Subject: Gait trainer for our rehabilitation clinics

We run a group of clinics and need a machine that gets patients walking early after a stroke or spinal injury: an exoskeleton with two powered legs, carried by a wheeled frame that can lift the patient. He first steps in the air, then walks on the floor while a helper pushes. We would take 80 a year with our partner clinics.

Patients are 1.50 to 1.90 m tall, weigh up to 100 kg and have hips up to 380 mm broad. We strap them in seated, hip joints 680 mm above the floor. Raised, the tallest patient's feet must clear the floor by 30 mm, and full lift travel may take two minutes. Walking speed should be at least 0.25 m/s. The machine must carry 1,000 N at the hips, and 1,000 N on either handrail grip.

It must pass a 950 mm door, be no longer than 1,400 mm with the legs hanging, and stay below 1,600 mm so the helper sees over it. One person pushes it, so keep it under 110 kg. No mains lead during training: a 48 V supply, charged from our 3 A chargers, should last three half-hour sessions. It is used indoors and wiped with disinfectant. It has to pass IEC 80601-2-78, and both patient and helper need an emergency stop.

Our own technicians do the repairs. A failed joint drive should be exchanged in two hours with hand tools, and the battery without dismantling the machine.

We can pay about 40,000 euros each. We expect a maker with a general machine and fabrication shop, and the usual suppliers of castings, forgings, extrusions, plastics, textiles, springs, finishing, electronics and catalogue drives.

# The design

**What the patient asks of the machine**

1. *Body sizes.* A thigh is about 0.245 of stature, so I need roughly 370 to 465 mm. I set 360 to 490 hip to knee, 335 to 495 knee to ankle, and 93 from ankle to floor.
2. *Load cases.* They are a hanging wearer of 981 N, 1,000 N on a grip, and a limp leg held out level. I take that leg as 10 kg of thigh, 4.5 of shank and 2 of foot with shoe.
3. *Gait.* A stride of 720 mm in 2.5 s is 0.29 m/s. At their fastest the hip turns 18° and the knee 27° in a tenth of it, 0.25 s, so 72 and 108°/s.

**Carrying him from behind**

4. *Pelvis on a rear column.* An overhead boom must pass above a 1.90 m patient, so it breaks the 1,600 mm limit. Two arms from a rear column leave his front free.
5. *Straight lift.* A swinging arm about 590 long would move the hips 56 mm fore and aft over 500 mm of travel. I use a carriage on two size 20 profile rails. The hip axis travels from 618 to 1,118 mm.
6. *Lift forces.* Wearer and moving parts weigh about 1.4 kN; the bought self-locking actuator pushes 6 kN at 5 mm/s. At full reach the wearer hangs 0.68 m ahead of the actuator and puts 981 N × 0.68 m = 667 N m on the guides. Over a runner pitch of 162.5 that is 2.1 kN per runner, rated 17.8 kN. The actuator only pushes, so it cannot drive feet into the floor.
7. *Dock.* Sleeves slide on the arms through 105 mm in 15 mm steps, pinned by levers. Wearer, pelvis and legs give each S355 arm, 30 × 40 × 3, about 380 N m at its root, or 100 MPa. The beam drops into two clamps, so the pelvis lifts off for service.
8. *Frame.* Welded S235 tube, mostly 60 × 40 × 2.5, is cheap at 80 a year. The front castor stems stand at 790, ahead of the hips at their furthest 690.
9. *Handrails.* With 1,000 N at the very tip, the 32 × 3 tube sees 391 MPa where its inner spigot ends, so it is 7075 (yield 500). The 25.6 mm 42CrMo4 spigot sees 502 MPa at its bush (yield 750).

**Power at the joints without width**

10. *Motor along the link.* Gearhead, motor, brake and encoder are 166 mm long. Set across the hip at its widest, they would reach 405 from the middle, through the handrail at 364. Laid along the link with a 3:1 bevel pair, the module reaches 307. Flat strain-wave drives would fit too, but four of them strain the price.
11. *Hip.* At the longest setting the limp leg needs 9.81 × (10 × 0.212 + 4.5 × 0.704 + 2 × 1.065) = 73 N m; with the machine's own leg I estimate about 125. The drive gives 0.4 × 100 × 3 × 0.7 = 84 N m rated, 105 peak, at 80°/s. So the longest leg comes up level only with its knee bent, and holding it there is left to the brake.
12. *Knee.* Full weight on the longest leg, its knee bent 17°, acts about 73 mm off line: 71 N m. The drive gives 40 rated, 90 peak, at 150°/s, so it bears that only for moments, and its heating over a stride must be worked out.
13. *Reducer, bearings, structure.* The gearheads are sold for 35 N m; the peaks ask 30 at the knee and, capped by the controller, 35 at the hip. Two 6905 bearings, 36 apart, take 81 N m of sideways load as 2.3 kN each; with the tooth forces of the hip's peak I estimate up to 4 kN, too close to their static rating of about 4.3 for an estimate. The load must be calculated, also with the brake slipping at 180 N m, and larger bearings fitted if it is higher. The pinion runs in paired angular contact bearings. At the hip hanger two 10 mm dowels, 54 apart, carry 193 N m with 46 MPa of shear.
14. *Sprung ankle.* A kilogram at the ankle costs 9.7 N m at the hip, which has none to spare. So a spring lifts the toe: 24 N/mm × 22 mm × 20 mm = 10.6 N m.
15. *One module four times.* Hip and knee differ only in gearhead ratio and servo board, left and right only in the hole that takes the stop pin, so a clinic stocks few spares.

**Fitting and holding the wearer**

16. Leg lengths slide on a tongue and clamp with two M6 screws; slot ends are the stops. The thigh's pad is 150 long, so that at the shortest thigh it clears the shank's pad with the knee fully bent. M8 screws set the pelvis width.
17. Two leg loops carry him, each hung from steel at both ends. The waist belt only steadies him.

**Power, stops and cables**

18. A 48 V, 7.5 Ah pack sits behind a hatch that carries no wires. Four motors at their rating draw 17.6 A through a 20 A fuse.
19. Stop buttons on the rear panel and at the wearer's left hand each open two relay channels, and the brakes close.
20. The supply hangs in a loop behind the carriage, runs inside a dock arm and unplugs at the lumbar box. Leg cables loop behind hip and knee, with slack inside so a cover lifts off still plugged in.

**Making it at 80 a year**

- Frame, stiles, arms, sleeves: sawn tube, jig-drilled, welded, powder coated. Closed tubes get vent holes.
- Rail seats: ground flat, bedded in epoxy, because welded uprights are not straight enough.
- Carriage plate: laser-cut 8 mm, runner seats faced 1 mm after welding. Lugs, clamp pads, flanges, keeper, belt plates, strap bar, foot plates and trunk uprights: flat laser parts.
- Cabinet panels and battery plate: laser-cut, folded 5052; lid and hatch stay flat. Heel cups and cuffs: cut flat, then rolled. Push handle: bent tube. Handrails: sawn tube, drilled, to be anodised.
- Links, sliders, struts, stirrups, hangers, housings: milled 7075. Back beam, hip blocks, dock clamps, cuff bridges: milled 6061. Pockets have cutter radii. Pelvis arms: flat bar, bent annealed, solution treated and aged to T6, then milled. Width nuts: milled brass.
- Bosses, bushes, sockets, spigots, pins, shafts, rings, caps, clamp noses: turned.
- Leg covers and lumbar box: moulded ABS with draft. I estimate a moulded cover, tool share included, at two thirds of a sintered and painted one.
- Inner shells and sleeve liners: sintered PA12, no tool.
- Pads, soles, gaskets, webbing: cut from sheet or roll. Toe springs: coiled wire. Five kinds of circuit board: FR4.
- Bought: gear motors, bevel sets, bearings, rails, actuator, castors, battery, buttons, pendant, buckles, shackles, grips, fasteners.

**Assembly and service**

1. Weld and coat the frame; fit castors.
2. Fit battery plate and power board, then rails, actuator and carriage.
3. Fit rear and front panels, dock sleeves and pelvis.
4. Build four drive modules aside; hang thighs, shanks and feet.
5. Thread cables through the covers, plug them in, close covers, fit cuffs and harness.
6. Fit handrails, push handle and pendant; battery, hatch and lid last.

To exchange a drive, take off cuff, brake button, cover and plugs, take out the length clamp's two M6 screws, and undo six M5 at the output flange.

**Check against the brief**

- Stature: met at 1.90 m, with 465 of 490 at the thigh and 0.246 × 1,900 = 467 of 495 at the shank. At 1.50 m the thigh needs about 368, which a shortest setting of 370 would miss by 2, so the thigh slider's slot runs far enough towards the knee for 360. Thighs differ at the same stature, so to be tested. Hip breadth 380: 454 between the hip hangers at the joints' height, at the widest setting; the harness shackles above stand further in, so to be tested on a broad patient.
- Seated hip 680: met, 618. Foot clearance 30: met. The longest setting leaves 1,118 − 1,078 = 40 with the foot square and 28 with the toe sprung up to its stop, but a 1.90 m patient's thigh is set about 25 and his shank about 28 shorter, which gives 81 and leaves 51 for the sag of arms and column. Lift time: met, 100 s of 120.
- Walking speed 0.25 m/s: 0.29 takes 72 of the hip's rated 80°/s and 108 of the knee's 150; under a patient's load, to be tested.
- 1,000 N at the hips: to be tested. At full reach only 15 mm of arm remains in the front liner, whose pressure has to be worked out first.
- 1,000 N on a grip: missed. Rail and spigot hold, even at the tip, but the castor below sees about 1.4 kN with its share of the machine, against a rating of 80 kg. The front castors must be rated for 200 kg, since 1,400 / 9.81 = 143 and a wearer in the harness adds nearly half of his 100. Taller ones would raise the frame, and the rear pair with it, and must still swing clear of the ankles at the widest hips.
- Door 950: met, about 840 with pendant and swung castors. Length 1,400: met, about 1,255 at full reach with the toes sprung up. Height 1,600: met, about 1,435.
- Mass 110 kg: I budgeted 87; adding up the pieces gives nearer 97. To be weighed.
- 48 V supply: met. 3 A charging: 7.5 / 3 = 2.5 h, but not shown. The clinics have yet to tell us their chargers' end voltage, which must suit the pack, and whether they can take our plug, which bridges two poles. Three sessions: to be tested; 360 Wh allows 240 W on average.
- Two emergency stops: missed. The helper has his, but a patient with a paralysed left arm must reach across to his own. A second button on the right handrail must open the same two channels. It adds a cable, whose way past the pendant and across to the left bay has to be found, and a tenth socket on the power board, whose stop circuit has to be drawn anew. IEC 80601-2-78 and disinfectant: to be tested. In the model only the links are anodised; the other bare aluminium must be too.
- Two-hour drive exchange: to be tested. Battery access: met, through the hatch.
- Price: not costed; 40,000 euros stays open until gear motors, bevel sets and moulds are quoted. Tube frame, moulded covers, common module, unpowered ankle and catalogue lift serve it.

Weak spots: the hip's peak takes all of its gearhead's rating. The controller caps it at 3 × 35 = 105 N m, because 110 would overload the gearhead by 5%, and the brake cannot hold a leg once that gearhead has stripped. The closed brake, 0.6 N m at the motor, slips only at 0.6 × 100 = 60 N m on the gearhead, so the gear motors are ordered for 60 N m in an emergency stop, which a maker has yet to confirm. The bevel wheel is shrunk on and the pinion bonded to the gearhead, so clinics swap modules, not gears. Leg lengths and reach have no sensors; the controller assumes the worst and limits the step to keep heels 25 mm from the cabinet.

The model below still has the 80 kg castors and one stop for the patient. It can't be released before both are changed, the bare aluminium is anodised, the loads on joint bearings and front liners and the knee drive's heating are worked out, and the hip gearhead is known to bear its brake.

design.py (build123d, millimetres) builds the pieces and their assembly, and ends with product, the parts list, where each made piece names the folder of its shop programs. Its other words: bodies: what moves as one, the first standing still; joins: how the copies of a body hold; joints: a tree, each at 0 in the pose drawn; stops: copies that meet at the end of a range; couples: gears, screws, belts and cables; rolls: how it runs on the floor; springs: their two ends; order: each copy with the way it comes from, and how far; show: about six seconds of the product at work; along: threaded on before the wire is fixed; slings: cloth or cord fast to two bodies; bends: pressed aside as the other moves; carries: the load of its use; yearly: how many are made in a year; spec: the ratings, loads, sizes and flows of such a product; drives: what moves each axis; tools: tool points with their payload; harnesses: wires and cables with their ends, holds and runs, cut to length. Part 1 of 5:

FILE: design.py
"""Gait training exoskeleton: two powered legs and a pelvis, docked to the lift of a wheeled frame."""
import math
from collections import defaultdict
from contextlib import contextmanager
from functools import cache

from build123d import *


# ---------------------------------------------------------------- sizes
# X points forward from the posts, Y to the wearer's left, Z up.
SIDES = {"right": -1, "left": 1}
POSE = {"right": (6, 6), "left": (36, 60)}  # hip and knee flexion as drawn
HIP_X, HIP_Z, LEG_Y = 600, 878, 194  # hip axis; the links' inner faces
THIGH, SHANK = 380, 400
SLIDER_W, SLIDER_T, SLIDER_HEAD, SLIDER_RELIEF = 42, 12, 39, 1
WEARER_KG, LIMB_KG = 100, {"thigh": 10, "shank": 4.5, "foot": 2}  # the heaviest wearer, and his limp leg with its shoe
HIP_RANGE, KNEE_RANGE, ANKLE_RANGE = (-21, 108), (-2, 112), (-25, 15)  # from upright standing
HEEL_ROOM = 25  # kept between a heel and the cabinet
LIFT_RANGE, REACH_RANGE, WIDTH_RANGE, THIGH_RANGE, SHANK_RANGE = (-260, 240), (-15, 90), (-10, 45), (-20, 110), (-65, 95)  # from the setting drawn
CLEAR = {3: 3.4, 4: 4.5, 5: 5.5, 6: 6.6, 8: 9}  # ISO 273 medium
SINK = 2.24  # head of ISO 10642, in diameters
LEAD_IN, GRIP_FIT = 0.4, 0.02  # holes of pressed pins and bushes are reamed so much under size

# Welded frame
TUBE_A, TUBE_B, TUBE_WALL, TUBE_R = 60, 40, 2.5, 4
BASE_Y, BASE_Z, BASE_FRONT = 340, 152, 902
BASE_REAR = -300
BASE_TOP, BASE_LOW = BASE_Z + TUBE_A / 2, BASE_Z - TUBE_A / 2
POST_Y, POST_TOP = BASE_Y + TUBE_B, 1162
COLUMN_X, COLUMN_Y, COLUMN_TOP, TIE_Z, HEADER_H = 10, 189, 1430, 1118, 20
BAY_Y = COLUMN_Y - TUBE_A / 2  # the uprights' inner faces
CASTOR_X = (790, -255)
CASTOR_D, CASTOR_W, CASTOR_H, CASTOR_TRAIL, CASTOR_HUB = 75, 25, 112, 30, 29
BOSS_D, BOSS_COLLAR, BOSS_LENGTH = 20, 28, 28  # takes the M12 x 25 castor stem
SOCKET_X, SOCKET_D, SOCKET_BORE, SOCKET_H, SOCKET_FLOOR = 871, 58, 49, 41, 5
SOCKET_SCREWS = [(-12, 0), (12, 0)]
RIVET_NUTS = {4: (6, 9, 11.5), 5: (7, 10, 13)}  # hole, head and length
VENT_D = 5  # lets the air out of welded tubes

# Handrails and push handle
HANDRAIL_Z, HANDRAIL_D, HANDRAIL_WALL, HANDRAIL_FROM, HANDRAIL_L = 977, 32, 3, 34, 826
# 1000 N on a grip gives 330 MPa in the rail (yield 500) and 435 MPa in its spigot (yield 750), which is bonded into a welded bush
SPIGOT_D, SPIGOT_L, SPIGOT_FLOOR, RAIL_BUSH_D, RAIL_BUSH_TIP = 25.6, 175, 6, 31, 14
HANDRAIL_SCREWS = (70, 100)  # level, in the neutral plane
GRIP_D, GRIP_L = 38, 228
PUSH_Z, PUSH_D, PUSH_WALL = 925, 28, 2
PUSH_REACH, PUSH_R = 150, 84
PUSH_FLANGE = (40, 56, 10)
PUSH_SCREWS = [(u, v) for u in (-11, 11) for v in (-20, 20)]

# Cabinet
PANEL_T, PANEL_R, PANEL_LOW, PANEL_SEAM = 1.5, 5, 126, 0.8
CABINET_Y = COLUMN_Y + TUBE_A / 2 + PANEL_T
FRONT_DEEP, REAR_DEEP = 100, 32  # from the seam
PANEL_SCREW_X, PANEL_SCREW_Z = 10, [224 + 280 * k for k in range(5)]
LID_SCREWS = [(0, -120), (0, 120)]
CORD_X, CORD_Z, CORD_HOLE, CORD_D, CORD_IN = 51, 1196, 16, 4.6, 6
STOP_BOX, STOP_BOX_X, STOP_GLAND = (48, 20, 58), 616, (-34, 28)  # the wearer's stop, upright on the left handrail and 49 clear of the widest hips: width, bottom and top
STOP_SHANK, STOP_INLET, STOP_CABLE_D, STOP_TIES = (22, 10), (70, 1240), 4.8, (450, 330, 210, 90)
FINGER, BRUSH_T, BRUSH_BACK = 28, 1.5, 12  # room at the ends of the arm slots, and the brushes behind them
CONTROLS = {"stop": (90, 1370, 22.3), "start": (35, 1370, 16.2), "main": (138, 1370, 20.2), "charge": (-138, 200, 16.2)}  # y, z and hole in the rear panel
# Board and battery hang on a bracket in the left bay, behind a hatch that carries no wire
HATCH_Y, HATCH_Z, HATCH_LAP, CLINCH_D = (11, BAY_Y), (660, 1300), 18, 5.4
HATCH_SCREWS = [(y, z) for y in (HATCH_Y[0] - HATCH_LAP / 2, HATCH_Y[1] + HATCH_LAP / 2) for z in (HATCH_Z[0], sum(HATCH_Z) / 2, HATCH_Z[1])]
TRAY_X, TRAY_Y, TRAY_Z, TRAY_T, TRAY_R = (-4, 56), 14, (668, 1284), 2.5, 3
TRAY_SCREWS = [(COLUMN_X, z) for z in (690, 880, 1030, 1260)]
POWER_AT, POWER_BOARD, POWER_HOLES = (83, 1165), (230, 140), [(u, v) for u in (-89, 0, 89) for v in (-52, 52)]
POWER_SOCKETS = {"J1": (70, -60), "J2": (-70, -60), "J3": (88, 34), "J4": (-107, 40), "J5": (-107, 8), "J6": (107, 14), "J7": (-107, -22), "J8": (-107, -46), "J9": (107, -22)}
STANDOFF_D, STANDOFF_H = 4.2, 8
BATTERY, BATTERY_AT, BATTERY_EAR = (68, 300, 100), (74, 840), 3
BATTERY_SCREWS = [(u, v) for u in (-160, 160) for v in (-30, 30)]

# Lift: size 20 profile rails and a self-locking actuator take the hip axis from 618, on a wheelchair's cushion, to 1118, 40 more than the longest legs
SEAT_W, SEAT_T, RAIL_L, RAIL_H, RAIL_FLOOR = 30, 6, 740, 17.5, 9
RAIL_HOLES, RAIL_SEAT_SCREWS = range(-330, 331, 60), range(-360, 361, 120)
RUNNER_L, RUNNER_W, RUNNER_H, RUNNER_HOLES = 77.5, 44, 30, [(u, v) for u in (-18, 18) for v in (-16, 16)]
STROKE = LIFT_RANGE[1] - LIFT_RANGE[0]
CARRIAGE_H, CARRIAGE_W, CARRIAGE_T, CARRIAGE_SKIM, PLATE_T = RAIL_L - STROKE, 426, 8, 1, 6
CARRIAGE_SEAT = COLUMN_Y - RUNNER_W / 2 - 1  # from here outward the plate is faced for the runners
RUNNER_PITCH = CARRIAGE_H - RUNNER_L
BUFFER = (25, 20)  # rubber, at each end of a rail: it gives until the actuator's end switch opens
RAIL_STOP = (RAIL_L + BUFFER[0]) / 2
RAIL_X = COLUMN_X + TUBE_B / 2 + SEAT_T
CARRIAGE_X = RAIL_X + RUNNER_H - CARRIAGE_SKIM
CARRIAGE_SCREWS = [(s * COLUMN_Y + v, k * RUNNER_PITCH / 2 + u) for s in (-1, 1) for k in (-1, 1) for u, v in RUNNER_HOLES]
FIXTURE_HOLES = [(u, v) for u in (-110, 110) for v in (-105, 105)]  # bolt the plate down for welding and milling
STILE, LUG_STEM, LUG_FORK = 30, (26, 78), 110  # the lug's edges ahead of the rod, and how far it straddles the plate; 6000 N give 135 MPa
ACTUATOR_RET = STROKE + 170  # pin to pin, drawn in; with the stroke added when out
ACTUATOR_PIN = 10.2  # pin holes
ACTUATOR_LUG = 28  # rear eye's width and thickness
ACTUATOR_SLOT = 6.2  # slot across both eyes for a flat tab, 0 in solid eyes that go inside a fork
ACTUATOR_ROD = 25  # rod diameter, also the front eye's thickness
ACTUATOR_TUBE = 38  # tube diameter
ACTUATOR_MOTOR = 46  # motor diameter
ACTUATOR_OFF = 46  # tube's axis to motor's axis
ACTUATOR_CAN = 92  # motor length above the gearbox
ACTUATOR_GEAR = 45  # gearbox height
KNOB_D, KNOB_Z = 40, 36  # lowers the lift without power; it stands out of the rear panel
FOOT_EYE = 26
ROD_EYE_Z = BASE_TOP + FOOT_EYE + ACTUATOR_RET - LIFT_RANGE[0]

# Dock
DOCK_Y, DOCK_Z, DOCK_END, DOCK_WALL = 150, 917, 516, 3
CARRIAGE_Z = DOCK_Z - 100
RAIL_Z = CARRIAGE_Z + sum(LIFT_RANGE) / 2
TETHER_X, TETHER_WAY, TETHER_D = 255, 20, 6.4  # the supply runs inside an arm and leaves its side here
ARM_W, ARM_H, ARM_FROM = 30, 40, CARRIAGE_X + CARRIAGE_T + STILE
ARM_SLOT = (ARM_W + 8, *(DOCK_Z + lift + s * (ARM_H / 2 + FINGER) for lift, s in zip(LIFT_RANGE, (-1, 1))))  # width, bottom and top
SLEEVE_W, SLEEVE_H, SLEEVE_FROM = 40, 50, 290
LINER_L, LINER_LIP, LINER_PLAY, LINER_GLUE, LINER_SLIT = 105, 5, 0.45, 0.25, 10
LOCK_X, LOCK_STEP, LOCK_BOSS = 413, 15, (18, 9)
REACH_STOP, REACH_SLOT = (355, -10), 7.5  # a screw in the sleeve's side, whose tip runs in a slot of the arm
CLAMP_W, CLAMP_Z = 36, DOCK_Z + SLEEVE_H / 2
CLAMP_REAR, CLAMP_FRONT, CLAMP_JAW, CLAMP_TOP, CLAMP_BASE = -78, 60, 20, 86, 20  # from the beam's rear face and the sleeve's top
CLAMP_FLOOR, CLAMP_ROOT, CLAMP_CHEEK, CLAMP_LEAD = 18, 5.5, 47, 3  # wearer, peak hip torque and spindle give 85 MPa in the front cheek
CLAMP_SCREWS, CLAMP_PAD = [(u, v) for u in (-45, -13) for v in (-8, 8)], ((-53, -5), 28, 6)  # a tapped pad on the sleeve
SPINDLE_Z, NOSE_D, NOSE_L, NOSE_TIP = 1008, 18, 40, 8
HANDLE_D, HANDLE_L = 26, 72

# Pelvis, measured from the middle of the beam's rear face at the height of the arms
BEAM_X, PELVIS_Z = 456, 1018
BEAM_T, BEAM_HALF, BEAM_TOP, BEAM_LOW, BEAM_STEP = 38, 172, 40, -41, -32
BEAM_FOOT, BEAM_FOOT_T, BEAM_FOOT_Y = CLAMP_Z + CLAMP_FLOOR + CLAMP_ROOT + 0.5 - PELVIS_Z, 26, 118
BEAM_FLUTES, BEAM_FLUTE = [(s * 101, s * 122, z) for s in (-1, 1) for z in (-8, 2)], (3.4, 1)  # in the rear face: ends and height; width and depth
BEAM_SHOULDER = DOCK_Y - CLAMP_W / 2 - 0.5  # finds the beam's place between the clamps
CLAMP_SLOT = (BEAM_T - BEAM_FOOT_T - 0.2, BEAM_T)
# The hip's reaction twists a pelvis arm with 154 N m at rated torque (75 MPa, endures 95) and 193 N m at peak torque (94 MPa, yield 240)
BAR_H, BAR_T, BAR_R, BAR_PLAY, BAR_OUT, BAR_FROM = 55, 16, 52, 0.1, 201, 12
BAR_X = BEAM_T - BAR_PLAY - BAR_T / 2
BAR_STOCK, BAR_SKIM = 60, 0.5  # the flat bar's width before its edges are milled, and what is milled off the back of the sliding end
BAR_BACK = BAR_X - BAR_T / 2 + BAR_SKIM
NUT_L, NUT_Z, NUT_BACK, NUT_Y, NUT_R = 24, (-14, 18), 5, 28, 6
NUT_SCREWS = [(-6, -6), (6, -6)]
WIDTH_SCREW, WIDTH_SCREW_L, BEAM_END = (13, 8), 160, 12  # x and z of the width screws, their length, and the wall that they pass
KEEPER_HALF, KEEPER_T = 126, 6
KEEPER_SCREWS = [(s * y, z) for s in (-1, 1) for y in (60, 96, 116) for z in (-34, 34)]
BACK_PAD = (230, (-10, 80), 10)

# Hip hanger, measured forward and up from the hip axis
BLOCK_U, BLOCK_V, BLOCK_DEEP, BLOCK_R = (-34, 22), (97, 170), 47, 8
BLOCK_SEAM = (34, 1, 0.6)  # round the block: its place, width and depth
BLOCK_TAB = (149, 13, 1.5, (27, 32))  # beside the seam on its rear face: height, length, rise and edges
TONGUE_U, TONGUE_T, HANGER_NECK = -63, 8, 20
LAP_END, LAP_R, LAP_PLAY = 12, 7, 0.3  # the arm is halved on to the hanger, and runs on under the block, which clamps it
LAP_Y, BAR_END = LEG_Y - SLIDER_T + TONGUE_T, HIP_X - BEAM_X + LAP_END
ARM_SCREWS = [(u, PELVIS_Z - HIP_Z + v) for u in (-57, -49, -41) for v in (-19, 19)]
ARM_DOWELS, ARM_DOWEL = [(u, PELVIS_Z - HIP_Z) for u in (-52, 2)], (10, 14)  # alone they carry the peak of 193 N m with 46 MPa of shear and 57 MPa of bearing
BLOCK_SCREWS, TRUNK_SCREWS = ([(u, PELVIS_Z - HIP_Z + v) for v in (-18, 18)] for u in (-25, 0))
TRUNK_W, TRUNK_T, TRUNK_V, TRUNK_SLOT = 36, 6, (112, 285), (200, 272)

# Harness: two padded, buckled leg loops, which hang from the beam behind and from the belt plates at the sides, and a buckled waist belt
WEB_W, NARROW_W, WEB_T, WEB_SLOT, STITCH_GAP, STITCHED, BUCKLE_BAR = 50, 38, 2, 6, 0.5, 45, 4
BELT_V, BELT_R, BELT_SIDE, BELT_BUCKLE_Y, BELT_TAIL = 267, 70, 68, -9, 25
BELT_PLATE_T, BELT_BAR, BELT_SCREWS = 4, (37, 45), [(-7, BELT_V), (7, BELT_V)]
BELT_Y = LEG_Y - SLIDER_T - TRUNK_T - BELT_PLATE_T / 2
LOOP_Y, LOOP_LEAN, LOOP_R, LOOP_BEND, LOOP_TAIL = 57, 27, 74, (50, 40), 90  # in a plane that leans outward from the hip axis
EYE_U, EYE_V, EYE_D = 33, (BELT_Y - LOOP_Y) / math.tan(math.radians(LOOP_LEAN)), 9.4  # a strand's 280 N gives 105 MPa in the belt plate
SHACKLE_L, SHACKLE_WIRE, SHACKLE_JAW, HANGER_L = 34, 5, 17, 72
STRAP_BAR, STRAP_BAR_SCREWS = ((78, 88), (-44, -24), 4), [(y, -34) for y in (-78, -20, 20, 78)]  # the edges of its two bars in the loops' planes and of its back; thickness

# Lumbar box: height, half width, and depth of the red lid
BOX_ROWS = [(-160, 78, 14), (-152, 90, 28), (-140, 102, 35), (-124, 108, 37), (-58, 108, 37), (-18, 97, 35), (6, 97, 29), (30, 97, 20), (54, 111, 19),
            (64, 113, 19), (104, 113, 19), (122, 107, 18), (140, 88, 14), (148, 72, 8)]
CASE_DEEP, BOX_WALL, LID_BEVEL, DRAFT = 27, 2.5, 16, 1.5
BOX_HALF, GATE_V = max(half for _, half, _ in BOX_ROWS), 72
CASE_SCREWS = [(u, v) for u in (-75, 75) for v in (-24, 28)]
BOX_SCREWS = [(u, v) for u in (-88, 88) for v in (-118, 104)]
CONTROLLER, CONTROLLER_V, CONTROLLER_POST = (120, 90), -40, 4
CONTROLLER_HOLES = [(u, v) for u in (-45, 45) for v in (-25, 25)]
CONTROLLER_SOCKETS = {"J1": (30, -30), "J2": (28, 37), "J3": (-28, 37), "J4": (0, 39)}
HIP_OUTLET, OUTLET_Z, SIDE_HOLE = 18, -9, (27, -16, 3)  # cable holes in the sides, and the small hole above each
INLET_U, INLET_Z, INLET_D, INLET_DEEP, PLUG_DROP, PLUG_REACH = 10, -12.5, 18, 18, 25, 42  # the supply's socket in the bottom and its elbow plug
GAUGE_V, PAUSE_V = [76, 81, 86, 91], 67  # the four bars of the charge gauge and a round button in the right side

# Drive module: X runs down the link from the joint axis, Z outward from the link's inner face
HEAD_R, BODY_R, WAIST_R, COVER_FOOT, SHELL_H, COVER_WALL = 50, 41, 45, 238, 11, 2
COVER_ROWS = ((SHELL_H, 0), (22, 0.5), (34, 1.2), (45, 2.3), (53, 4.1), (59, 7), (63.5, 11.3), (66.5, 17.5), (68, 26))  # height, and inset from the rim
ROOM_ROWS = ((SHELL_H - 1, COVER_WALL), (22, 2.7), (34, 3.6), (44.6, 4.7), (52.2, 6.3), (57.7, 8.9), (61.7, 12.6), (64.4, 18.2), (65.8, 26.2))
COVER_SCREWS, COVER_BOSS = [(x, y) for x in (62, 228) for y in (-33.5, 33.5)], 9
COVER_LIP = (2.6, 3.7, 2.5)  # locates the cover on the shell: outer and inner inset, and height
PORT_D, PORT_X, PORT_Z, PORT_ANGLE, CABLE_D = 8, 98, 38, 45, 5.5
VENT_X, VENT_Z, VENT_L, VENT_W = [146 + 9 * k for k in range(7)], 34, 22, 3.2
LINK_T, LINK_INSET = 8, 3
RIB_FROM, RIB_Y = 42, (24, BODY_R - LINK_INSET)  # two ribs flank the slider and make the link a channel: 81 N m sideways gives 50 MPa, and 90 at the cuff's holes
MARK_X, MARK_Y = [72 + 6 * k for k in range(12)], sum(RIB_Y) / 2
SCALE_STEP, TICK_W, TICK_DEEP, TICK_Y = 5, 1, 0.3, (12, 15, 17.5)  # each slider's scale is read at the cover's foot
FLUTES = {"thigh": ((-118, -42), 20), "shank": ((-128, -14), 15)}  # in the sliders' outer faces: ends and width
GUIDE_W, GUIDE_H, GUIDE_FROM, LOCK_SCREWS = 18, 3, 41, (212, 226)  # tongue and groove, and the two clamp screws
# Inside the module
BEARING, BEARING_Z = (25, 42, 9), (2, 38)  # 6905
BEARING_SEAT, JOURNAL = BEARING[1] - 0.02, BEARING[0] + 0.01  # N7 and k5
PINION_BEARING, PINION_SEAT = (20, 42, 12), 44  # 7004 B, a pair back to back
PINION_BORE, PINION_SHANK = PINION_BEARING[1] - 0.02, PINION_BEARING[0] + 0.01
MODULE, WHEEL_TEETH, PINION_TEETH, FACE_WIDTH, SHIFT, BACKLASH = 2, 39, 13, 12, 0.4, 0.16  # the hip's peak gives 420 MPa at the pinion's roots, walking 180
AXIS_Z = 38
# Gearhead's ratio; rated and peak torque and speed at the joint. 0.4 N m x 3 x 70 % gives 84 and 42 N m, 4000 rpm 80 and 160 degrees a second; the controller caps the hip's peak at 3 x 35
GEARING = {"hip": (100, 84, 105, 80), "knee": (50, 40, 90, 150)}
WHEEL_HUB = (BEARING_Z[0] + BEARING[2], 33)
KEY, KEY_Z, KEY_SEAT = (8, 7, 20), 23, 4  # DIN 6885 A
WHEEL_SHRINK = 0.03  # the wheel goes on hot and holds 190 N m without its key
FLANGE_D, FLANGE_T, FLANGE_PCD, FLANGE_DOWEL = 48, 6, 36, (18, 0)
FLANGE_SCREWS = [(FLANGE_PCD / 2 * math.cos(math.radians(a)), FLANGE_PCD / 2 * math.sin(math.radians(a))) for a in range(30, 360, 60)]
CAP_D, CAP_T, MAGNET_SEAT, CAP_SCREWS = 30, 4, 6.1, [(0, -8.5), (0, 8.5)]
HOUSING_R, CHAMBER_R, CHAMBER_TOP, DRUM_TOP, TOWER_R, TOWER_TOP, SHOULDER_D = 46, 40.5, 31, 34, 28, 54, 37.5
NECK_X, NECK_W, NECK_TOP, GASKET_T, PINION_ROOM, PINION_FLOOR = (20, 76), 48, 62, 0.5, 33, 25
RING_R = (HOUSING_R + CHAMBER_R) / 2
RING_SCREWS = [(RING_R * math.cos(math.radians(a)), RING_R * math.sin(math.radians(a))) for a in (75, 145, 215, 285)]
NECK_SCREWS, HOUSING_DOWEL = [(49, -18), (49, 18)], (60, 0)
MOTOR_SCREWS = [(u, v) for u in (-19.5, 19.5) for v in (-18, 18)]
MOTOR_D, MOTOR_FLANGE, GEARHEAD_L, MOTOR_L, BRAKE_L, ENCODER_L = 42, 5, 58, 72, 22, 14
RELEASE_Z = GEARHEAD_L + MOTOR_L + 8  # the brake's hand release, pressed through the cover's front edge
STOP_R, STOP_D, STOP_DEEP = 31, 8, 5
STOP_ANGLE = sum(KNEE_RANGE) / 2  # the two pin holes lie so far to each side of the link's top
BOARD_T, SERVO, SERVO_X, SERVO_Z, SERVO_HOLES = 1.6, (110, 70), 143, 11, [(u, v) for u in (-32, 46) for v in (-30, 30)]
SERVO_SOCKETS = {"J1": (-18, 29), "J2": (-18, -28), "J3": (22, 29), "J4": (20, -29), "J5": (38, -29), "J6": (-44, 29)}
BOARD_R = 3
SENSOR, SENSOR_HOLES = (26, 58), [(0, -24.5), (0, 24.5)]

# Cuffs: inner radius and height of the plate, height of the pad
CUFF_X, CUFF_T, CUFF_FLAT, CUFF_WRAP, CUFF_TONGUE, CUFF_CORNER, PAD_T = 168, 6, 36, 68, 66, 22, 8  # the hip's peak gives 129 MPa in the tongue (yield 240)
CUFFS = {"thigh": (75, 140, 150), "shank": (54, 90, 108)}
CUFF_EAR, CUFF_BAR, CUFF_SLOT = 30, 10, (WEB_SLOT, WEB_W + 2)  # each end of the plate is a straight ear, with a slot that leaves a bar for the strap
BRIDGE = (50, 2 * RIB_Y[1], 24)
BRIDGE_SCREWS = [(u, s * MARK_Y) for u in (-12, 12) for s in (-1, 1)]
CUFF_SCREWS = [(u, v) for u in (-18, 18) for v in (-11, 11)]
FASTENER_T, FASTENER_FROM = 3, 58  # the strap is doubled through its slot, so the hip's peak puts 158 N on 60 cm2 of hook and loop
STRAP_ENDS = {"thigh": (150,), "shank": (210, 170)}  # how far round the limb each strap is folded back, and its loose end

# Ankle and foot, measured from the ankle axis
STRUT_TAPER, STRUT_TAIL, STRUT_TIP = 95, 52, 12
ABUTMENT_X, ABUTMENT = 17, (16, 58)
STIRRUP_REAR, STIRRUP_FRONT, STIRRUP_T, STIRRUP_PLAY = -31, 24, 20, 0.5
STIRRUP_TOE, STIRRUP_SCREWS = (70, -58), [(0, -70), (44, -70), (60, -70)]  # its foot runs forward along the cup
TREAD, TREAD_SCREWS = (69, 36, 7), [(0, -9), (0, 9)]  # reaches under the foot plate, which is screwed to it
# 24 N/mm x 22 mm x 20 mm = 10.6 N m holds the foot square, and 8 N m at its stop, against 2 N m of foot, shoe and plate and 5 N m of a tight calf
SPRING_X, SPRING_D, SPRING_WIRE, SPRING_COILS, SPRING_FREE, SPRING_FITTED = -20, 16, 3.2, 21, 118, 96
# 1000 N on the middle of one foot plate gives 280 MPa in the pin, 240 MPa in its seat and 60 MPa on the bush
PIN_D, PIN_SPIGOT, PIN_HEAD, PIN_THREAD, BUSH_D, BUSH_L, SPRING_HOLE = 16, 14, 26, 15, 18, 20, 16.5
CUP_W, CUP_T, CUP_HIGH, CUP_LOW, HEEL_X, CUP_FRONT = 105, 2, 55, 30, -5, 115
CUP_SLOT = ((12, 66), 13, 4)  # along the inner wall: its ends, height and width
FOOT_DROP, FOOT_PLATE_T, SOLE_T, SOLE_RIM, TOE_X = 80, 5, 8, 2.5, 225  # 500 N on the ball of the foot gives 90 MPa in the plate
BALL_X = 155  # the plate ends under the ball of the foot, and the sole bends there with the shoe
INSTEP_X, INSTEP_LOW, INSTEP_LAP, RIVET_Z = 94, 4, 110, 16
RING_Z, RING_PITCH, RING_LEAN = 42, 18, 25  # the loop buckle on the outer side of the instep

# Pendant and the way of its cord
PENDANT, PENDANT_X, PENDANT_TOP, PENDANT_LEAN = (48, 22, 155), 220, 57, 17
COIL_R, COIL_PITCH = 6.5, 7
COIL_WAY = [(52, -372, 1042), (47, -402, 1000), (45, -411, 950), (48, -413, 880), (60, -413, 808), (88, -411, 768), (122, -408, 764)]
CORD_WAY = [(53, -246, 1186), (58, -290, 1130), (56, -340, 1080)]

# Ways of the leg cables: through the dock clamp to the thigh, and behind the knee, measured on the thigh and on the shank
HIP_LOOP = [(432, 132, 1000), (428, 165, 975), (440, 205, 945), (505, 225, 925)]
KNEE_LOOP = [(345, 115, 35), (45, 115, 42)]

LOW, HIGH = (Align.CENTER, Align.CENTER, Align.MIN), (Align.CENTER, Align.CENTER, Align.MAX)
CUT = Mode.SUBTRACT


# ---------------------------------------------------------------- features
def up(z):
    return Plane.XY.offset(z)


def ahead(x):
    """Looks along +X; its points are (y, z)."""
    return Plane.YZ.offset(x)


def aside(y):
    """Looks along -Y; its points are (x, z)."""
    return Plane.XZ.offset(-y)


def spots(plane, points, back=False):
    """Places on a face, with Z out of the work; back: the work lies in front of the plane."""
    return [plane.location * Pos(*p) * Rot(180 * back, 0, 0) for p in points]


def holes(plane, points, d, depth, back=False):
    with Locations(*spots(plane, points, back)):
        Cylinder(d / 2, depth, align=HIGH, mode=CUT)


def sunk_holes(plane, points, size, depth, back=False):
    """Clearance holes for countersunk screws."""
    holes(plane, points, CLEAR[size], depth, back)
    with Locations(*spots(plane, points, back)):
        Cone(size / 2, SINK * size / 2, (SINK - 1) * size / 2, align=HIGH, mode=CUT)


def nut_holes(plane, points, size, back=False):
    """Seats of flush rivet nuts in a tube's wall."""
    body, head, _ = RIVET_NUTS[size]
    holes(plane, points, body, TUBE_WALL, back)
    with Locations(*spots(plane, points, back)):
        Cone(body / 2, head / 2, (head - body) / 2, align=HIGH, mode=CUT)


def pegs(plane, points, d, height):
    with Locations(*spots(plane, points)):
        Cylinder(d / 2, height, align=LOW)


def bosses(plane, points, d, height, mode=Mode.ADD):
    """Round, with draft: d across on the plane, and wider at the height, which may lie to either side."""
    with BuildSketch(plane) as tips:
        with Locations(*points):
            Circle(d / 2)
    extrude(tips.sketch, height, taper=-DRAFT / 2, mode=mode)


def block(x, y, z, mode=Mode.ADD):
    """A box between two limits on each axis."""
    with Locations((sum(x) / 2, sum(y) / 2, sum(z) / 2)):
        Box(abs(x[1] - x[0]), abs(y[1] - y[0]), abs(z[1] - z[0]), mode=mode)


def slab(plane, u, v, radius, amount, mode=Mode.ADD):
    """A rounded rectangle between two limits on each of the plane's axes, extruded."""
    with BuildSketch(plane) as outline:
        with Locations((sum(u) / 2, sum(v) / 2)):
            RectangleRounded(abs(u[1] - u[0]), abs(v[1] - v[0]), radius)
    extrude(outline.sketch, amount, dir=plane.z_dir, mode=mode)


def turned(*profile, mode=Mode.ADD):
    """A half section of (diameter, z), revolved about Z."""
    with BuildSketch(Plane.XZ) as half:
        Polygon(*[(d / 2, z) for d, z in profile], align=None)
    revolve(half.sketch, Axis.Z, mode=mode)


def span(size, middle=0):
    return middle - size / 2, middle + size / 2


def along(way, thickness=WEB_T):
    """Where a bent strip has got to. Its outer face starts at the origin along +X; a number is a straight, (angle, inner radius) a bend to the left."""
    place = Location()
    for step in way:
        if isinstance(step, tuple):
            angle, radius = step
            reach = radius + thickness if angle > 0 else -radius
            place *= Pos(0, reach) * Rot(0, 0, angle) * Pos(0, -reach)
        else:
            place *= Pos(step, 0)
    return place


def band(way, thickness):
    """Section of a bent strip."""
    with BuildSketch() as section:
        with BuildLine():
            for end in (Location(), along(way, thickness)):
                Line(end.position, (end * Pos(0, thickness)).position)
            for k, step in enumerate(way):
                halves = [[(step[0] / 2, step[1])]] if isinstance(step, tuple) else []
                for depth in (0, thickness):
                    points = [(along(way[:k] + part, thickness) * Pos(0, depth)).position for part in ([], *halves, [step])]
                    ThreePointArc(*points) if halves else Line(*points)
        make_face()
    return section.sketch


def joggle(offset, angle=25, radius=4):
    """The way of webbing that steps to its left."""
    turn = math.radians(angle)
    return [(math.copysign(angle, offset), radius), (abs(offset) - (2 * radius + WEB_T) * (1 - math.cos(turn))) / math.sin(turn), (math.copysign(angle, -offset), radius)]


def sewn_loop(lap, bar=BUCKLE_BAR, flat=3, gap=STITCH_GAP):
    """The way of a strap's end round a bar and back on to itself, where the lap is box-stitched."""
    return [(180, bar / 2), flat, *joggle(bar - gap), lap]


def taut(first, last, *rounds):
    """Where webbing starts, and its way, when it is pulled round bars of (x, y, radius); a negative radius turns it right. first, last: its headings at the ends."""
    reach = lambda radius: radius + WEB_T * (radius > 0)
    way, heading = [], first
    for (x, y, radius), onward in zip(rounds, [*rounds[1:], None]):
        leaving, straight = last, []
        if onward:
            dx, dy, shift = onward[0] - x, onward[1] - y, reach(onward[2]) - reach(radius)
            straight = [math.sqrt(dx ** 2 + dy ** 2 - shift ** 2)]
            leaving = math.degrees(math.atan2(dy, dx) - math.atan2(shift, *straight))
        way += [(round(leaving - heading, 6) % math.copysign(360, radius), abs(radius)), *straight]
        heading = leaving
    return Pos(*rounds[0][:2]) * Rot(0, 0, first) * Pos(0, -reach(rounds[0][2])), way


def box_tube(plane, w, h, length, wall=TUBE_WALL):
    slab(plane, span(w), span(h), TUBE_R, length)
    slab(plane, span(w - 2 * wall), span(h - 2 * wall), TUBE_R - wall, length, CUT)


def ring(bore, outside, length, edge=0.0):
    with BuildPart() as part:
        turned((bore, 0), (outside, 0), (outside, length), (bore, length))
        if edge:
            chamfer(part.edges().filter_by(GeomType.CIRCLE), edge)
    return part.part


def strip(way, thickness, width):
    with BuildPart() as part:
        extrude(band(way, thickness), width / 2, both=True)
    return part.part


def mirrored(piece, plane=Plane.XZ):
    with BuildPart() as part:
        add(piece)
        mirror(about=plane, mode=Mode.REPLACE)
    return part.part


# ---------------------------------------------------------------- frame
def make_base_leg():
    with BuildPart() as leg:
        box_tube(ahead(BASE_REAR), TUBE_B, TUBE_A, BASE_FRONT - BASE_REAR)
        holes(up(-TUBE_A / 2), [(x, 0) for x in CASTOR_X], BOSS_D, TUBE_WALL, back=True)
        nut_holes(up(TUBE_A / 2), [(SOCKET_X + u, v) for u, v in SOCKET_SCREWS], 5)
    return leg.part


def make_cross_member():
    half = BASE_Y - TUBE_B / 2
    with BuildPart() as member:
        box_tube(aside(half), TUBE_B, TUBE_A, 2 * half)
        holes(up(-TUBE_A / 2), [(0, 0)], VENT_D, TUBE_WALL, back=True)
    return member.part


def make_post():
    with BuildPart() as post:
        box_tube(Plane.XY, TUBE_A, TUBE_B, POST_TOP - BASE_LOW)
        holes(ahead(TUBE_A / 2), [(0, HANDRAIL_Z - BASE_LOW)], RAIL_BUSH_D, TUBE_WALL)
        holes(ahead(-TUBE_A / 2), [(0, HANDRAIL_Z - BASE_LOW)], RAIL_BUSH_TIP, TUBE_WALL, back=True)  # the plug weld, ground flush, that hides the bush's end is not drawn
        nut_holes(ahead(-TUBE_A / 2), [(u, PUSH_Z - BASE_LOW + v) for u, v in PUSH_SCREWS], 5, back=True)
    return post.part


def make_column_upright():
    with BuildPart() as upright:
        box_tube(Plane.XY, TUBE_B, TUBE_A, COLUMN_TOP - BASE_TOP)
        nut_holes(aside(-TUBE_A / 2), [(s * PANEL_SCREW_X, z - BASE_TOP) for s in (-1, 1) for z in PANEL_SCREW_Z], 4)
        nut_holes(aside(TUBE_A / 2), [(0, z - BASE_TOP) for _, z in TRAY_SCREWS], 5, back=True)
        for s in (-1, 1):
            nut_holes(ahead(s * TUBE_B / 2), [(0, RAIL_Z - BASE_TOP + x) for x in RAIL_SEAT_SCREWS], 5, back=s < 0)
        holes(ahead(TUBE_B / 2), [(0, RAIL_Z - BASE_TOP + s * RAIL_STOP) for s in (-1, 1)], 8, TUBE_B)
    return upright.part


def make_post_tie():
    length = POST_Y - TUBE_B / 2 - COLUMN_Y - TUBE_A / 2
    with BuildPart() as tie:
        box_tube(aside(0), TUBE_B, TUBE_B, length)
        holes(up(-TUBE_B / 2), [(0, -length / 2)], VENT_D, TUBE_WALL, back=True)
    return tie.part


def make_column_header():
    with BuildPart() as header:
        box_tube(aside(BAY_Y), TUBE_B, HEADER_H, 2 * BAY_Y)
        nut_holes(up(HEADER_H / 2), LID_SCREWS, 4)
    return header.part


def make_rail_seat():
    with BuildPart() as seat:
        block(span(2 * RAIL_STOP + 25), span(SEAT_W), (-SEAT_T, 0))
        holes(Plane.XY, [(x, 0) for x in RAIL_HOLES], 5, SEAT_T)
        holes(Plane.XY, [(-RAIL_STOP, 0), (RAIL_STOP, 0)], 6, SEAT_T)
        sunk_holes(Plane.XY, [(x, 0) for x in RAIL_SEAT_SCREWS], 5, SEAT_T)
    return seat.part


def make_foot_lug():
    with BuildPart() as lug:
        with BuildSketch() as outline:
            top = ACTUATOR_LUG / 2 - 2.05  # the flat top keeps the actuator upright
            Polygon((-22, -FOOT_EYE), (22, -FOOT_EYE), (17, top), (-17, top), align=None)
            fillet(outline.vertices().group_by(Axis.Y)[-1], 3)
            Circle(ACTUATOR_PIN / 2, mode=CUT)
        extrude(amount=PLATE_T)
    return lug.part


def make_castor_boss():
    collar, neck = BASE_LOW - CASTOR_H, BOSS_D - 0.2
    with BuildPart() as boss:
        turned((12, 0), (BOSS_COLLAR, 0), (BOSS_COLLAR, collar), (neck, collar), (neck, BOSS_LENGTH - 1), (neck - 2, BOSS_LENGTH), (12, BOSS_LENGTH))
    return boss.part


def make_handrail_bush():
    body, tip, mouth = RAIL_BUSH_D - 0.2, RAIL_BUSH_TIP - 0.2, TUBE_A / 2 + HANDRAIL_FROM - 0.5
    with BuildPart() as bush:
        turned((0, 0), (tip, 0), (tip, TUBE_WALL + 0.5), (body - 2, TUBE_WALL + 0.5), (body, TUBE_WALL + 1.5), (body, mouth), (0, mouth))
        holes(up(mouth), [(0, 0)], SPIGOT_D + 0.15, mouth - SPIGOT_FLOOR)
        chamfer(bush.edges().group_by(Axis.Z)[-1], LEAD_IN)
    return bush.part


def make_handrail_spigot():
    with BuildPart() as spigot:
        Cylinder(SPIGOT_D / 2, SPIGOT_L, align=LOW)
        chamfer(spigot.edges().filter_by(GeomType.CIRCLE), 1)
        holes(ahead(SPIGOT_D / 2), [(0, TUBE_A / 2 + HANDRAIL_FROM - SPIGOT_FLOOR + x) for x in HANDRAIL_SCREWS], 6, SPIGOT_D)
    return spigot.part


def make_handrail():
    with BuildPart() as rail:
        add(ring(HANDRAIL_D - 2 * HANDRAIL_WALL, HANDRAIL_D, HANDRAIL_L))
        holes(ahead(HANDRAIL_D / 2), [(0, x) for x in HANDRAIL_SCREWS], CLEAR[6], HANDRAIL_D / 2)
    return rail.part


def make_socket():
    with BuildPart() as socket:
        Cylinder(SOCKET_D / 2, SOCKET_H, align=LOW)
        holes(up(SOCKET_H), [(0, 0)], SOCKET_BORE, SOCKET_H - SOCKET_FLOOR)
        chamfer(socket.edges().group_by(Axis.Z)[-1], 0.8)
        holes(up(SOCKET_FLOOR), SOCKET_SCREWS, CLEAR[5], SOCKET_FLOOR)
    return socket.part


def make_push_handle():
    with BuildPart() as handle:
        with BuildLine():
            FilletPolyline((0, -POST_Y), (-PUSH_REACH, -POST_Y), (-PUSH_REACH, POST_Y), (0, POST_Y), radius=PUSH_R)
        with BuildSketch(Plane.YZ):
            with Locations((-POST_Y, 0)):
                Circle(PUSH_D / 2)
                Circle(PUSH_D / 2 - PUSH_WALL, mode=CUT)
        sweep()
    return handle.part


def make_handle_flange():
    w, h, t = PUSH_FLANGE
    with BuildPart() as flange:
        slab(Plane.XY, span(w), span(h), 3, t)
        holes(up(t), [(0, 0)], 12, t)
        sunk_holes(up(t), PUSH_SCREWS, 5, t)
    return flange.part


# ---------------------------------------------------------------- cabinet
def panel_way(deep):
    side = deep - PANEL_SEAM / 2 - PANEL_R - PANEL_T
    return [side, (90, PANEL_R), 2 * (CABINET_Y - PANEL_R - PANEL_T), (90, PANEL_R), side]


def half_cabinet(deep):
    """A U of sheet that starts at the seam, notched round the cross member and the post ties."""
    extrude(up(PANEL_LOW) * band(panel_way(deep), PANEL_T), COLUMN_TOP - PANEL_LOW, dir=(0, 0, 1))
    across = span(4 * CABINET_Y + 2)
    block(span(TUBE_B), across, (0, BASE_TOP + 4), CUT)
    block(span(TUBE_B), across, span(TUBE_B + 8, TIE_Z), CUT)
    holes(aside(0), [(PANEL_SCREW_X - PANEL_SEAM / 2, z) for z in PANEL_SCREW_Z], 5, 2 * CABINET_Y)


def make_front_panel():
    with BuildPart() as panel:
        half_cabinet(FRONT_DEEP)
        holes(aside(0), [(CORD_X - COLUMN_X - PANEL_SEAM / 2, CORD_Z)], CORD_HOLE, PANEL_T)
        holes(aside(2 * CABINET_Y), [(STOP_INLET[0] - COLUMN_X - PANEL_SEAM / 2, STOP_INLET[1])], CORD_HOLE, PANEL_T, back=True)
        for s in (-1, 1):
            slab(ahead(FRONT_DEEP), span(ARM_SLOT[0], CABINET_Y + s * DOCK_Y), ARM_SLOT[1:], 5, -5, CUT)
    return panel.part


def make_rear_panel():
    with BuildPart() as panel:
        half_cabinet(REAR_DEEP)
        for y, z, d in CONTROLS.values():
            holes(ahead(REAR_DEEP), [(CABINET_Y - y, z)], d, 5)
        slab(ahead(REAR_DEEP), [CABINET_Y - y for y in HATCH_Y], HATCH_Z, 5, -5, CUT)
        holes(ahead(REAR_DEEP), [(CABINET_Y - y, z) for y, z in HATCH_SCREWS], CLINCH_D, 5)
        holes(ahead(REAR_DEEP), [(CABINET_Y - ACTUATOR_OFF / 2, BASE_TOP + FOOT_EYE + KNOB_Z)], KNOB_D + 4, 5)
    return panel.part


def make_cabinet_lid():
    with BuildPart() as lid:
        slab(Plane.XY, (-REAR_DEEP, FRONT_DEEP), span(2 * CABINET_Y), PANEL_R + PANEL_T, PANEL_T)
        holes(up(PANEL_T), LID_SCREWS, 5, PANEL_T)
    return lid.part


def make_service_hatch():
    with BuildPart() as hatch:
        slab(Plane.XY, *[(low - HATCH_LAP, high + HATCH_LAP) for low, high in (HATCH_Y, HATCH_Z)], 8, PANEL_T)
        holes(up(PANEL_T), HATCH_SCREWS, 5, PANEL_T)
    return hatch.part


TRAY_WAY = [BAY_Y - TRAY_Y - TRAY_R - TRAY_T, (90, TRAY_R), TRAY_X[1] - TRAY_X[0] - TRAY_R - TRAY_T]


def make_battery_plate():
    with BuildPart() as plate:
        extrude(up(TRAY_Z[0]) * band(TRAY_WAY, TRAY_T), TRAY_Z[1] - TRAY_Z[0], dir=(0, 0, 1))
        for (y, z), points, d in ((POWER_AT, POWER_HOLES, STANDOFF_D), (BATTERY_AT, BATTERY_SCREWS, CLINCH_D)):
            holes(aside(0), [(y - v - TRAY_Y, z - u) for u, v in points], d, TRAY_T)
        holes(ahead(BAY_Y - TRAY_Y), [(TRAY_X[1] - x, z) for x, z in TRAY_SCREWS], 6, TRAY_T)
    return plate.part


# ---------------------------------------------------------------- lift and dock
def make_carriage_plate():
    with BuildPart() as plate:
        slab(Plane.XY, span(CARRIAGE_W), span(CARRIAGE_H), 6, CARRIAGE_T)
        for s in (-1, 1):
            slab(Plane.XY, (s * 18, s * 126), span(CARRIAGE_H - 60), 15, CARRIAGE_T, CUT)
            slab(Plane.XY, (s * (CARRIAGE_SEAT + 8), s * CARRIAGE_W), span(RUNNER_PITCH - RUNNER_L), 15, CARRIAGE_T, CUT)
            block((s * CARRIAGE_SEAT, s * CARRIAGE_W), span(CARRIAGE_H), (0, CARRIAGE_SKIM), CUT)
        holes(up(CARRIAGE_T), CARRIAGE_SCREWS, CLEAR[5], CARRIAGE_T)
        holes(up(CARRIAGE_T), FIXTURE_HOLES, CLEAR[8], CARRIAGE_T)
        holes(up(CARRIAGE_T), [(-DOCK_Y, DOCK_Z - CARRIAGE_Z)], PORT_D, CARRIAGE_T)
    return plate.part


def make_lift_lug():  # the carriage hangs from the rod's eye by it
    (rear, front), top, plate = LUG_STEM, CARRIAGE_Z + CARRIAGE_H / 2 - ROD_EYE_Z, CARRIAGE_X + CARRIAGE_T / 2 - COLUMN_X
    with BuildPart() as lug:
        with BuildSketch():
            Polygon((-14, -10), (14, -10), (rear, -22), (rear, top), (plate - 16, top - LUG_FORK), (front, top - LUG_FORK), (front, -10), (front - 34, 25), (-14, 25), align=None)
        extrude(amount=PLATE_T)
        fillet(lug.edges().filter_by(Axis.Z), 6)
        holes(up(PLATE_T), [(0, 0)], ACTUATOR_PIN, PLATE_T)
        block(span(CARRIAGE_T + 0.2, plate), (top - LUG_FORK, top), (0, PLATE_T), CUT)
    return lug.part


def make_carriage_stile():
    with BuildPart() as stile:
        box_tube(up(8 - CARRIAGE_H / 2), STILE, STILE, DOCK_Z - CARRIAGE_Z + (CARRIAGE_H + ARM_H) / 2, DOCK_WALL)
        holes(ahead(STILE / 2), [(0, DOCK_Z - CARRIAGE_Z)], TETHER_WAY, STILE)
    return stile.part


def reach_slot():
    """The middles of the slot's two round ends, which the M6 stop screw meets at the ends of the reach."""
    play = (REACH_SLOT - 6) / 2
    return [(REACH_STOP[0] - ARM_FROM + x + s * play, -ARM_W / 2, REACH_STOP[1]) for x, s in zip(REACH_RANGE, (1, -1))]


def make_dock_arm():
    (rear, y, z), (front, _, _) = reach_slot()
    with BuildPart() as arm:
        box_tube(Plane.YZ, ARM_W, ARM_H, DOCK_END - ARM_FROM, DOCK_WALL)
        holes(up(-ARM_H / 2), [(LOCK_X - ARM_FROM + x, 0) for x in range(REACH_RANGE[0], REACH_RANGE[1] + 1, LOCK_STEP)], 8.6, DOCK_WALL, back=True)
        with BuildSketch(aside(y)):
            with Locations(((rear + front) / 2, z)):
                SlotCenterToCenter(front - rear, REACH_SLOT)
        extrude(amount=-DOCK_WALL, mode=CUT)
        holes(aside(ARM_W / 2), [(TETHER_X - ARM_FROM, 0)], PORT_D, DOCK_WALL, back=True)
    return arm.part


def make_dock_sleeve():
    with BuildPart() as sleeve:
        box_tube(Plane.YZ, SLEEVE_W, SLEEVE_H, DOCK_END - SLEEVE_FROM, DOCK_WALL)
        holes(up(-SLEEVE_H / 2), [(LOCK_X - SLEEVE_FROM, 0)], CLEAR[8], DOCK_WALL, back=True)
        holes(aside(-SLEEVE_W / 2), [(REACH_STOP[0] - SLEEVE_FROM, REACH_STOP[1])], 6, DOCK_WALL)
        holes(up(SLEEVE_H / 2), [(BEAM_X - SLEEVE_FROM + u, v) for u, v in CLAMP_SCREWS], CLEAR[6], DOCK_WALL)
    return sleeve.part


def make_sleeve_liner():
    with BuildPart() as liner:
        slab(Plane.YZ, span(SLEEVE_W + 1), span(SLEEVE_H + 1), TUBE_R, -LINER_LIP)
        slab(Plane.YZ, span(SLEEVE_W - 2 * (DOCK_WALL + LINER_GLUE)), span(SLEEVE_H - 2 * (DOCK_WALL + LINER_GLUE)), 2.5, LINER_L)
        chamfer(liner.edges().group_by(Axis.X)[-1], LEAD_IN)
        slab(ahead(-LINER_LIP), span(ARM_W + 2 * LINER_PLAY), span(ARM_H + 2 * LINER_PLAY), TUBE_R, LINER_LIP + LINER_L, CUT)
        chamfer(liner.edges().group_by(Axis.X)[0], 1)
        block((-LINER_LIP, LINER_L), span(LINER_SLIT), (-SLEEVE_H, 0), CUT)  # lets it spring to the tube's size, and clears the weld seam and the lever's stud
        holes(aside(-SLEEVE_W / 2), [(REACH_STOP[0] - SLEEVE_FROM, REACH_STOP[1])], 8, SLEEVE_W / 2)
    return liner.part

def make_clamp_pad():
    ends, wide, thick = CLAMP_PAD
    with BuildPart() as pad:
        slab(Plane.XY, ends, span(wide), 5, thick)
        holes(up(thick), CLAMP_SCREWS, 5, thick)
        holes(up(thick), [(sum(ends) / 2, 0)], 16, thick)  # plug weld
    return pad.part


def make_lock_boss():
    return ring(8, *LOCK_BOSS)


def make_dock_clamp():
    """The beam's step rests on the rear cheek, and its foot hangs between the two."""
    jaw, (back, cheek), seat = CLAMP_REAR + CLAMP_JAW, CLAMP_SLOT, PELVIS_Z + BEAM_STEP - CLAMP_Z
    slot = [(cheek + CLAMP_LEAD, CLAMP_CHEEK), (cheek, CLAMP_CHEEK - CLAMP_LEAD), (cheek, CLAMP_FLOOR), (back, CLAMP_FLOOR), (back, seat - CLAMP_LEAD), (back - CLAMP_LEAD, seat)]
    with BuildPart() as clamp:
        with BuildSketch(Plane.XZ) as side:
            Polygon((CLAMP_REAR, 0), (CLAMP_FRONT, 0), (CLAMP_FRONT, CLAMP_CHEEK), *slot, (0, seat), (0, CLAMP_BASE), (jaw, CLAMP_BASE), (jaw, CLAMP_TOP), (CLAMP_REAR, CLAMP_TOP), align=None)
            fillet([v for v in side.vertices() if v.X < CLAMP_REAR + 1 or v.X > CLAMP_FRONT - 1 and v.Y > 1], 8)
            fillet([v for v in side.vertices() if abs(v.Y - CLAMP_FLOOR) < 1], CLAMP_ROOT)
            fillet([v for v in side.vertices() if abs(v.Y - CLAMP_BASE) < 1], 7.5)
        extrude(amount=CLAMP_W / 2, both=True)
        holes(ahead(jaw), [(0, SPINDLE_Z - CLAMP_Z)], 12, CLAMP_JAW)
        holes(up(CLAMP_BASE), CLAMP_SCREWS, CLEAR[5], CLAMP_BASE)
        (first, last), wide, thick = CLAMP_PAD
        slab(Plane.XY, (first - 0.5, last + 0.5), span(wide + 1), 5.5, thick + 0.5, CUT)
    return clamp.part


def make_clamp_nose():
    tip = NOSE_TIP - 0.2
    with BuildPart() as nose:
        turned((0, -NOSE_L), (NOSE_D - 2, -NOSE_L), (NOSE_D, 1 - NOSE_L), (NOSE_D, -1), (NOSE_D - 2, 0), (tip, 0), (tip, 4), (tip - 5, 7), (0, 7))
        holes(up(-NOSE_L), [(0, 0)], 12, 26, back=True)
    return nose.part


# ---------------------------------------------------------------- pelvis
def make_back_beam():
    floor, (screw_x, screw_z), wall = BAR_BACK - BAR_PLAY, WIDTH_SCREW, BEAM_HALF - BEAM_END
    with BuildPart() as beam:
        slab(Plane.YZ, span(2 * BEAM_HALF), (BEAM_FOOT, BEAM_TOP), 3, BEAM_T)
        slab(Plane.YZ, span(2 * BEAM_FOOT_Y), (BEAM_FOOT - 20, BEAM_LOW), 10, BEAM_T, CUT)
        for s in (-1, 1):  # two feet that drop into the dock clamps, each with a flared shoulder on its inner side
            edge = [(BEAM_SHOULDER - 5, BEAM_FOOT), (BEAM_HALF, BEAM_FOOT), (BEAM_HALF, BEAM_STEP), (BEAM_SHOULDER, BEAM_STEP), (BEAM_SHOULDER, BEAM_FOOT + 8)]
            with BuildSketch(Plane.YZ):
                Polygon(*[(s * y, z) for y, z in edge[::s]], align=None)
            extrude(amount=BEAM_T - BEAM_FOOT_T, mode=CUT)
            slab(Plane.YZ, (s * BEAM_SHOULDER, s * (BEAM_SHOULDER + 12)), span(14, BEAM_STEP), 5.5, BEAM_T - BEAM_FOOT_T, CUT)
        block((floor, BEAM_T), span(2 * BEAM_HALF), span(BAR_H + 2 * BAR_PLAY), CUT)
        for s in (-1, 1):  # room for each width nut, its screw and the screw's collar nut
            slab(ahead(NUT_BACK - 1), (s * (NUT_Y - NUT_L / 2 + WIDTH_RANGE[0]), s * (NUT_Y + NUT_L / 2 + WIDTH_RANGE[1])), (NUT_Z[0] - 1, NUT_Z[1] + 1), NUT_R - 0.5, BEAM_T, CUT)
            slab(ahead(NUT_BACK + 2), (s * NUT_Y, s * wall), span(11, screw_z), 5.2, BEAM_T, CUT)
            slab(ahead(NUT_BACK - 1), (s * (wall - 24), s * wall), span(30, screw_z + 3), 5.2, BEAM_T, CUT)
            holes(aside(s * BEAM_HALF), [(screw_x, screw_z)], 8.2, BEAM_END + 2, back=s > 0)
        for *ends, z in BEAM_FLUTES:
            with BuildSketch(Plane.YZ):
                with Locations((sum(ends) / 2, z)):
                    SlotCenterToCenter(abs(ends[1] - ends[0]), BEAM_FLUTE[0])
            extrude(amount=BEAM_FLUTE[1], mode=CUT)
        holes(ahead(BEAM_T), KEEPER_SCREWS, 6, 17)
        holes(ahead(BEAM_T), STRAP_BAR_SCREWS, 5, 18)
        holes(Plane.YZ, CASE_SCREWS, 4, 12, back=True)
        holes(Plane.YZ, [(s * DOCK_Y, SPINDLE_Z - PELVIS_Z) for s in (-1, 1)], NOSE_TIP + 1, 9, back=True)
    return beam.part


def make_keeper_plate():
    with BuildPart() as keeper:
        slab(Plane.XY, span(2 * KEEPER_HALF), (BEAM_LOW - 2, BEAM_TOP + 4), 5, KEEPER_T)
        sunk_holes(up(KEEPER_T), KEEPER_SCREWS, 6, KEEPER_T)
        holes(up(KEEPER_T), STRAP_BAR_SCREWS, CLEAR[5], KEEPER_T)
    return keeper.part


def make_left_pelvis_arm():
    side = BAR_OUT - BAR_T / 2
    with BuildPart() as arm:
        with BuildLine():
            FilletPolyline((BAR_X, BAR_FROM), (BAR_X, side), (BAR_END, side), radius=BAR_R)
        with BuildSketch(aside(BAR_FROM)):
            with Locations((BAR_X, 0)):
                Rectangle(BAR_T, BAR_H)
        sweep()
        block((0, BAR_BACK), (0, BAR_OUT), span(BAR_H), CUT)
        with BuildSketch():
            SlotCenterPoint((BAR_END, LAP_Y - LAP_R), (HIP_X - BEAM_X + TONGUE_U, LAP_Y - LAP_R), 2 * LAP_R)
        extrude(amount=BAR_H, both=True, mode=CUT)
        for points, d, deep in ((ARM_SCREWS, 4, BAR_T), (BLOCK_SCREWS + TRUNK_SCREWS, CLEAR[6], BAR_T), (ARM_DOWELS, ARM_DOWEL[0] - GRIP_FIT, ARM_DOWEL[1] / 2)):
            holes(aside(LAP_Y), [(HIP_X - BEAM_X + u, HIP_Z - PELVIS_Z + v) for u, v in points], d, deep)
        sunk_holes(ahead(BAR_X + BAR_T / 2), [(NUT_Y + u, v) for u, v in NUT_SCREWS], 4, BAR_T)
    return arm.part


def make_right_pelvis_arm():
    return mirrored(make_left_pelvis_arm())


def make_width_nut():
    with BuildPart() as nut:
        slab(ahead(NUT_BACK), span(NUT_L), NUT_Z, NUT_R, BAR_BACK - NUT_BACK)
        holes(aside(-NUT_L / 2), [WIDTH_SCREW], 8, NUT_L)
        holes(ahead(BAR_BACK), NUT_SCREWS, 4, BAR_BACK - NUT_BACK)
    return nut.part


def joint_seat(ends):
    """In the head of an upper link: the seat of the output flange, its screws and dowel, and the groove of the stop pin between two angles."""
    holes(up(-SLIDER_RELIEF), [(0, 0)], FLANGE_D, FLANGE_T)
    sunk_holes(up(-SLIDER_T), FLANGE_SCREWS, 5, SLIDER_T, back=True)
    holes(Plane.XY, [FLANGE_DOWEL], 5, SLIDER_T)
    low, high, play = min(ends), max(ends), math.degrees(0.25 / STOP_R)
    with BuildSketch() as groove:
        with BuildLine(mode=Mode.PRIVATE):
            arc = CenterArc((0, 0), STOP_R, low + play, high - low - 2 * play)
        SlotArc(arc, STOP_D + 0.5)
    extrude(groove.sketch, SLIDER_RELIEF + STOP_DEEP + 0.5, dir=(0, 0, -1), mode=CUT)


def arm_rebate(z, amount):
    slab(up(z), span(BAR_H + 2 * LAP_PLAY, HIP_Z - PELVIS_Z), (2 * TONGUE_U, LAP_END + 4.5), 5.2, amount, CUT)


def make_right_hip_hanger():
    """X points down from the hip axis, Y forward."""
    (rear, front), (low, top), bar = BLOCK_U, BLOCK_V, span(BAR_H, PELVIS_Z - HIP_Z)
    edge = [(HANGER_NECK, 0), (front, low), (front, top), (TONGUE_U, top), (TONGUE_U, bar[0]), (rear, low), (-HANGER_NECK, low - 20), (-HANGER_NECK, 0)]
    with BuildPart() as hanger:
        with BuildSketch(up(-SLIDER_T)) as outline:
            Polygon(*[(-v, u) for u, v in edge], align=None)
            Circle(SLIDER_HEAD)
            fillet([v for v in outline.vertices() if v.X < 0], BLOCK_R)
        extrude(amount=SLIDER_T - SLIDER_RELIEF)
        block((-top, -low + 20), (TONGUE_U, rear), (TONGUE_T - SLIDER_T, 0), CUT)
        arm_rebate(TONGUE_T - SLIDER_T, SLIDER_T)
        joint_seat([180 + STOP_ANGLE + a for a in HIP_RANGE])
        holes(Plane.XY, [(-v, u) for u, v in ARM_SCREWS], CLEAR[4], SLIDER_T)
        holes(Plane.XY, [(-v, u) for u, v in ARM_DOWELS], ARM_DOWEL[0], SLIDER_T)
        sunk_holes(up(-SLIDER_T), [(-v, u) for u, v in BLOCK_SCREWS], 6, SLIDER_T, back=True)
        holes(Plane.XY, [(-v, u) for u, v in TRUNK_SCREWS], CLEAR[6], SLIDER_T)
    return hanger.part


def make_left_hip_hanger():
    return mirrored(make_right_hip_hanger())


def make_right_hip_block():
    """X points down from the hip axis, Y forward."""
    (rear, front), (low, top), (seam, gap, deep), (tab, long, rise, edges) = BLOCK_U, BLOCK_V, BLOCK_SEAM, BLOCK_TAB
    floor = BAR_OUT - LEG_Y + SLIDER_RELIEF - LAP_PLAY
    with BuildPart() as cap:
        slab(Plane.XY, (-top, -low), BLOCK_U, BLOCK_R + 1, BLOCK_DEEP)
        fillet(cap.edges().group_by(Axis.Z)[-1], BLOCK_R)
        with BuildSketch(up(seam)):
            with Locations((-sum(BLOCK_V) / 2, sum(BLOCK_U) / 2)):
                RectangleRounded(top - low + 2, front - rear + 2, BLOCK_R)
                RectangleRounded(top - low - 2 * deep, front - rear - 2 * deep, BLOCK_R + 1 - deep, mode=CUT)
        extrude(amount=gap, mode=CUT)
        with BuildSketch(up(edges[0])) as plan:
            half = [(long / 2 + 5, -2), (long / 2 + 5, 0), (long / 2 + 2, 0), (long / 2 - 1, rise)]
            Polygon(*[(s * x - tab, rear - y) for s in (-1, 1) for x, y in half[::-s]], align=None)
            fillet([v for v in plan.vertices() if abs(abs(v.X + tab) - long / 2 - 2) < 0.1], 9.5)
        extrude(amount=edges[1] - edges[0])
        arm_rebate(0, floor)
        slab(Plane.XY, span(22, HIP_Z - PELVIS_Z), (rear + 6, front - 7), 10, BLOCK_DEEP - 8, CUT)
        holes(up(floor), [(-v, u) for u, v in BLOCK_SCREWS + TRUNK_SCREWS], 6, 15, back=True)
    return cap.part


def make_left_hip_block():
    return mirrored(make_right_hip_block())
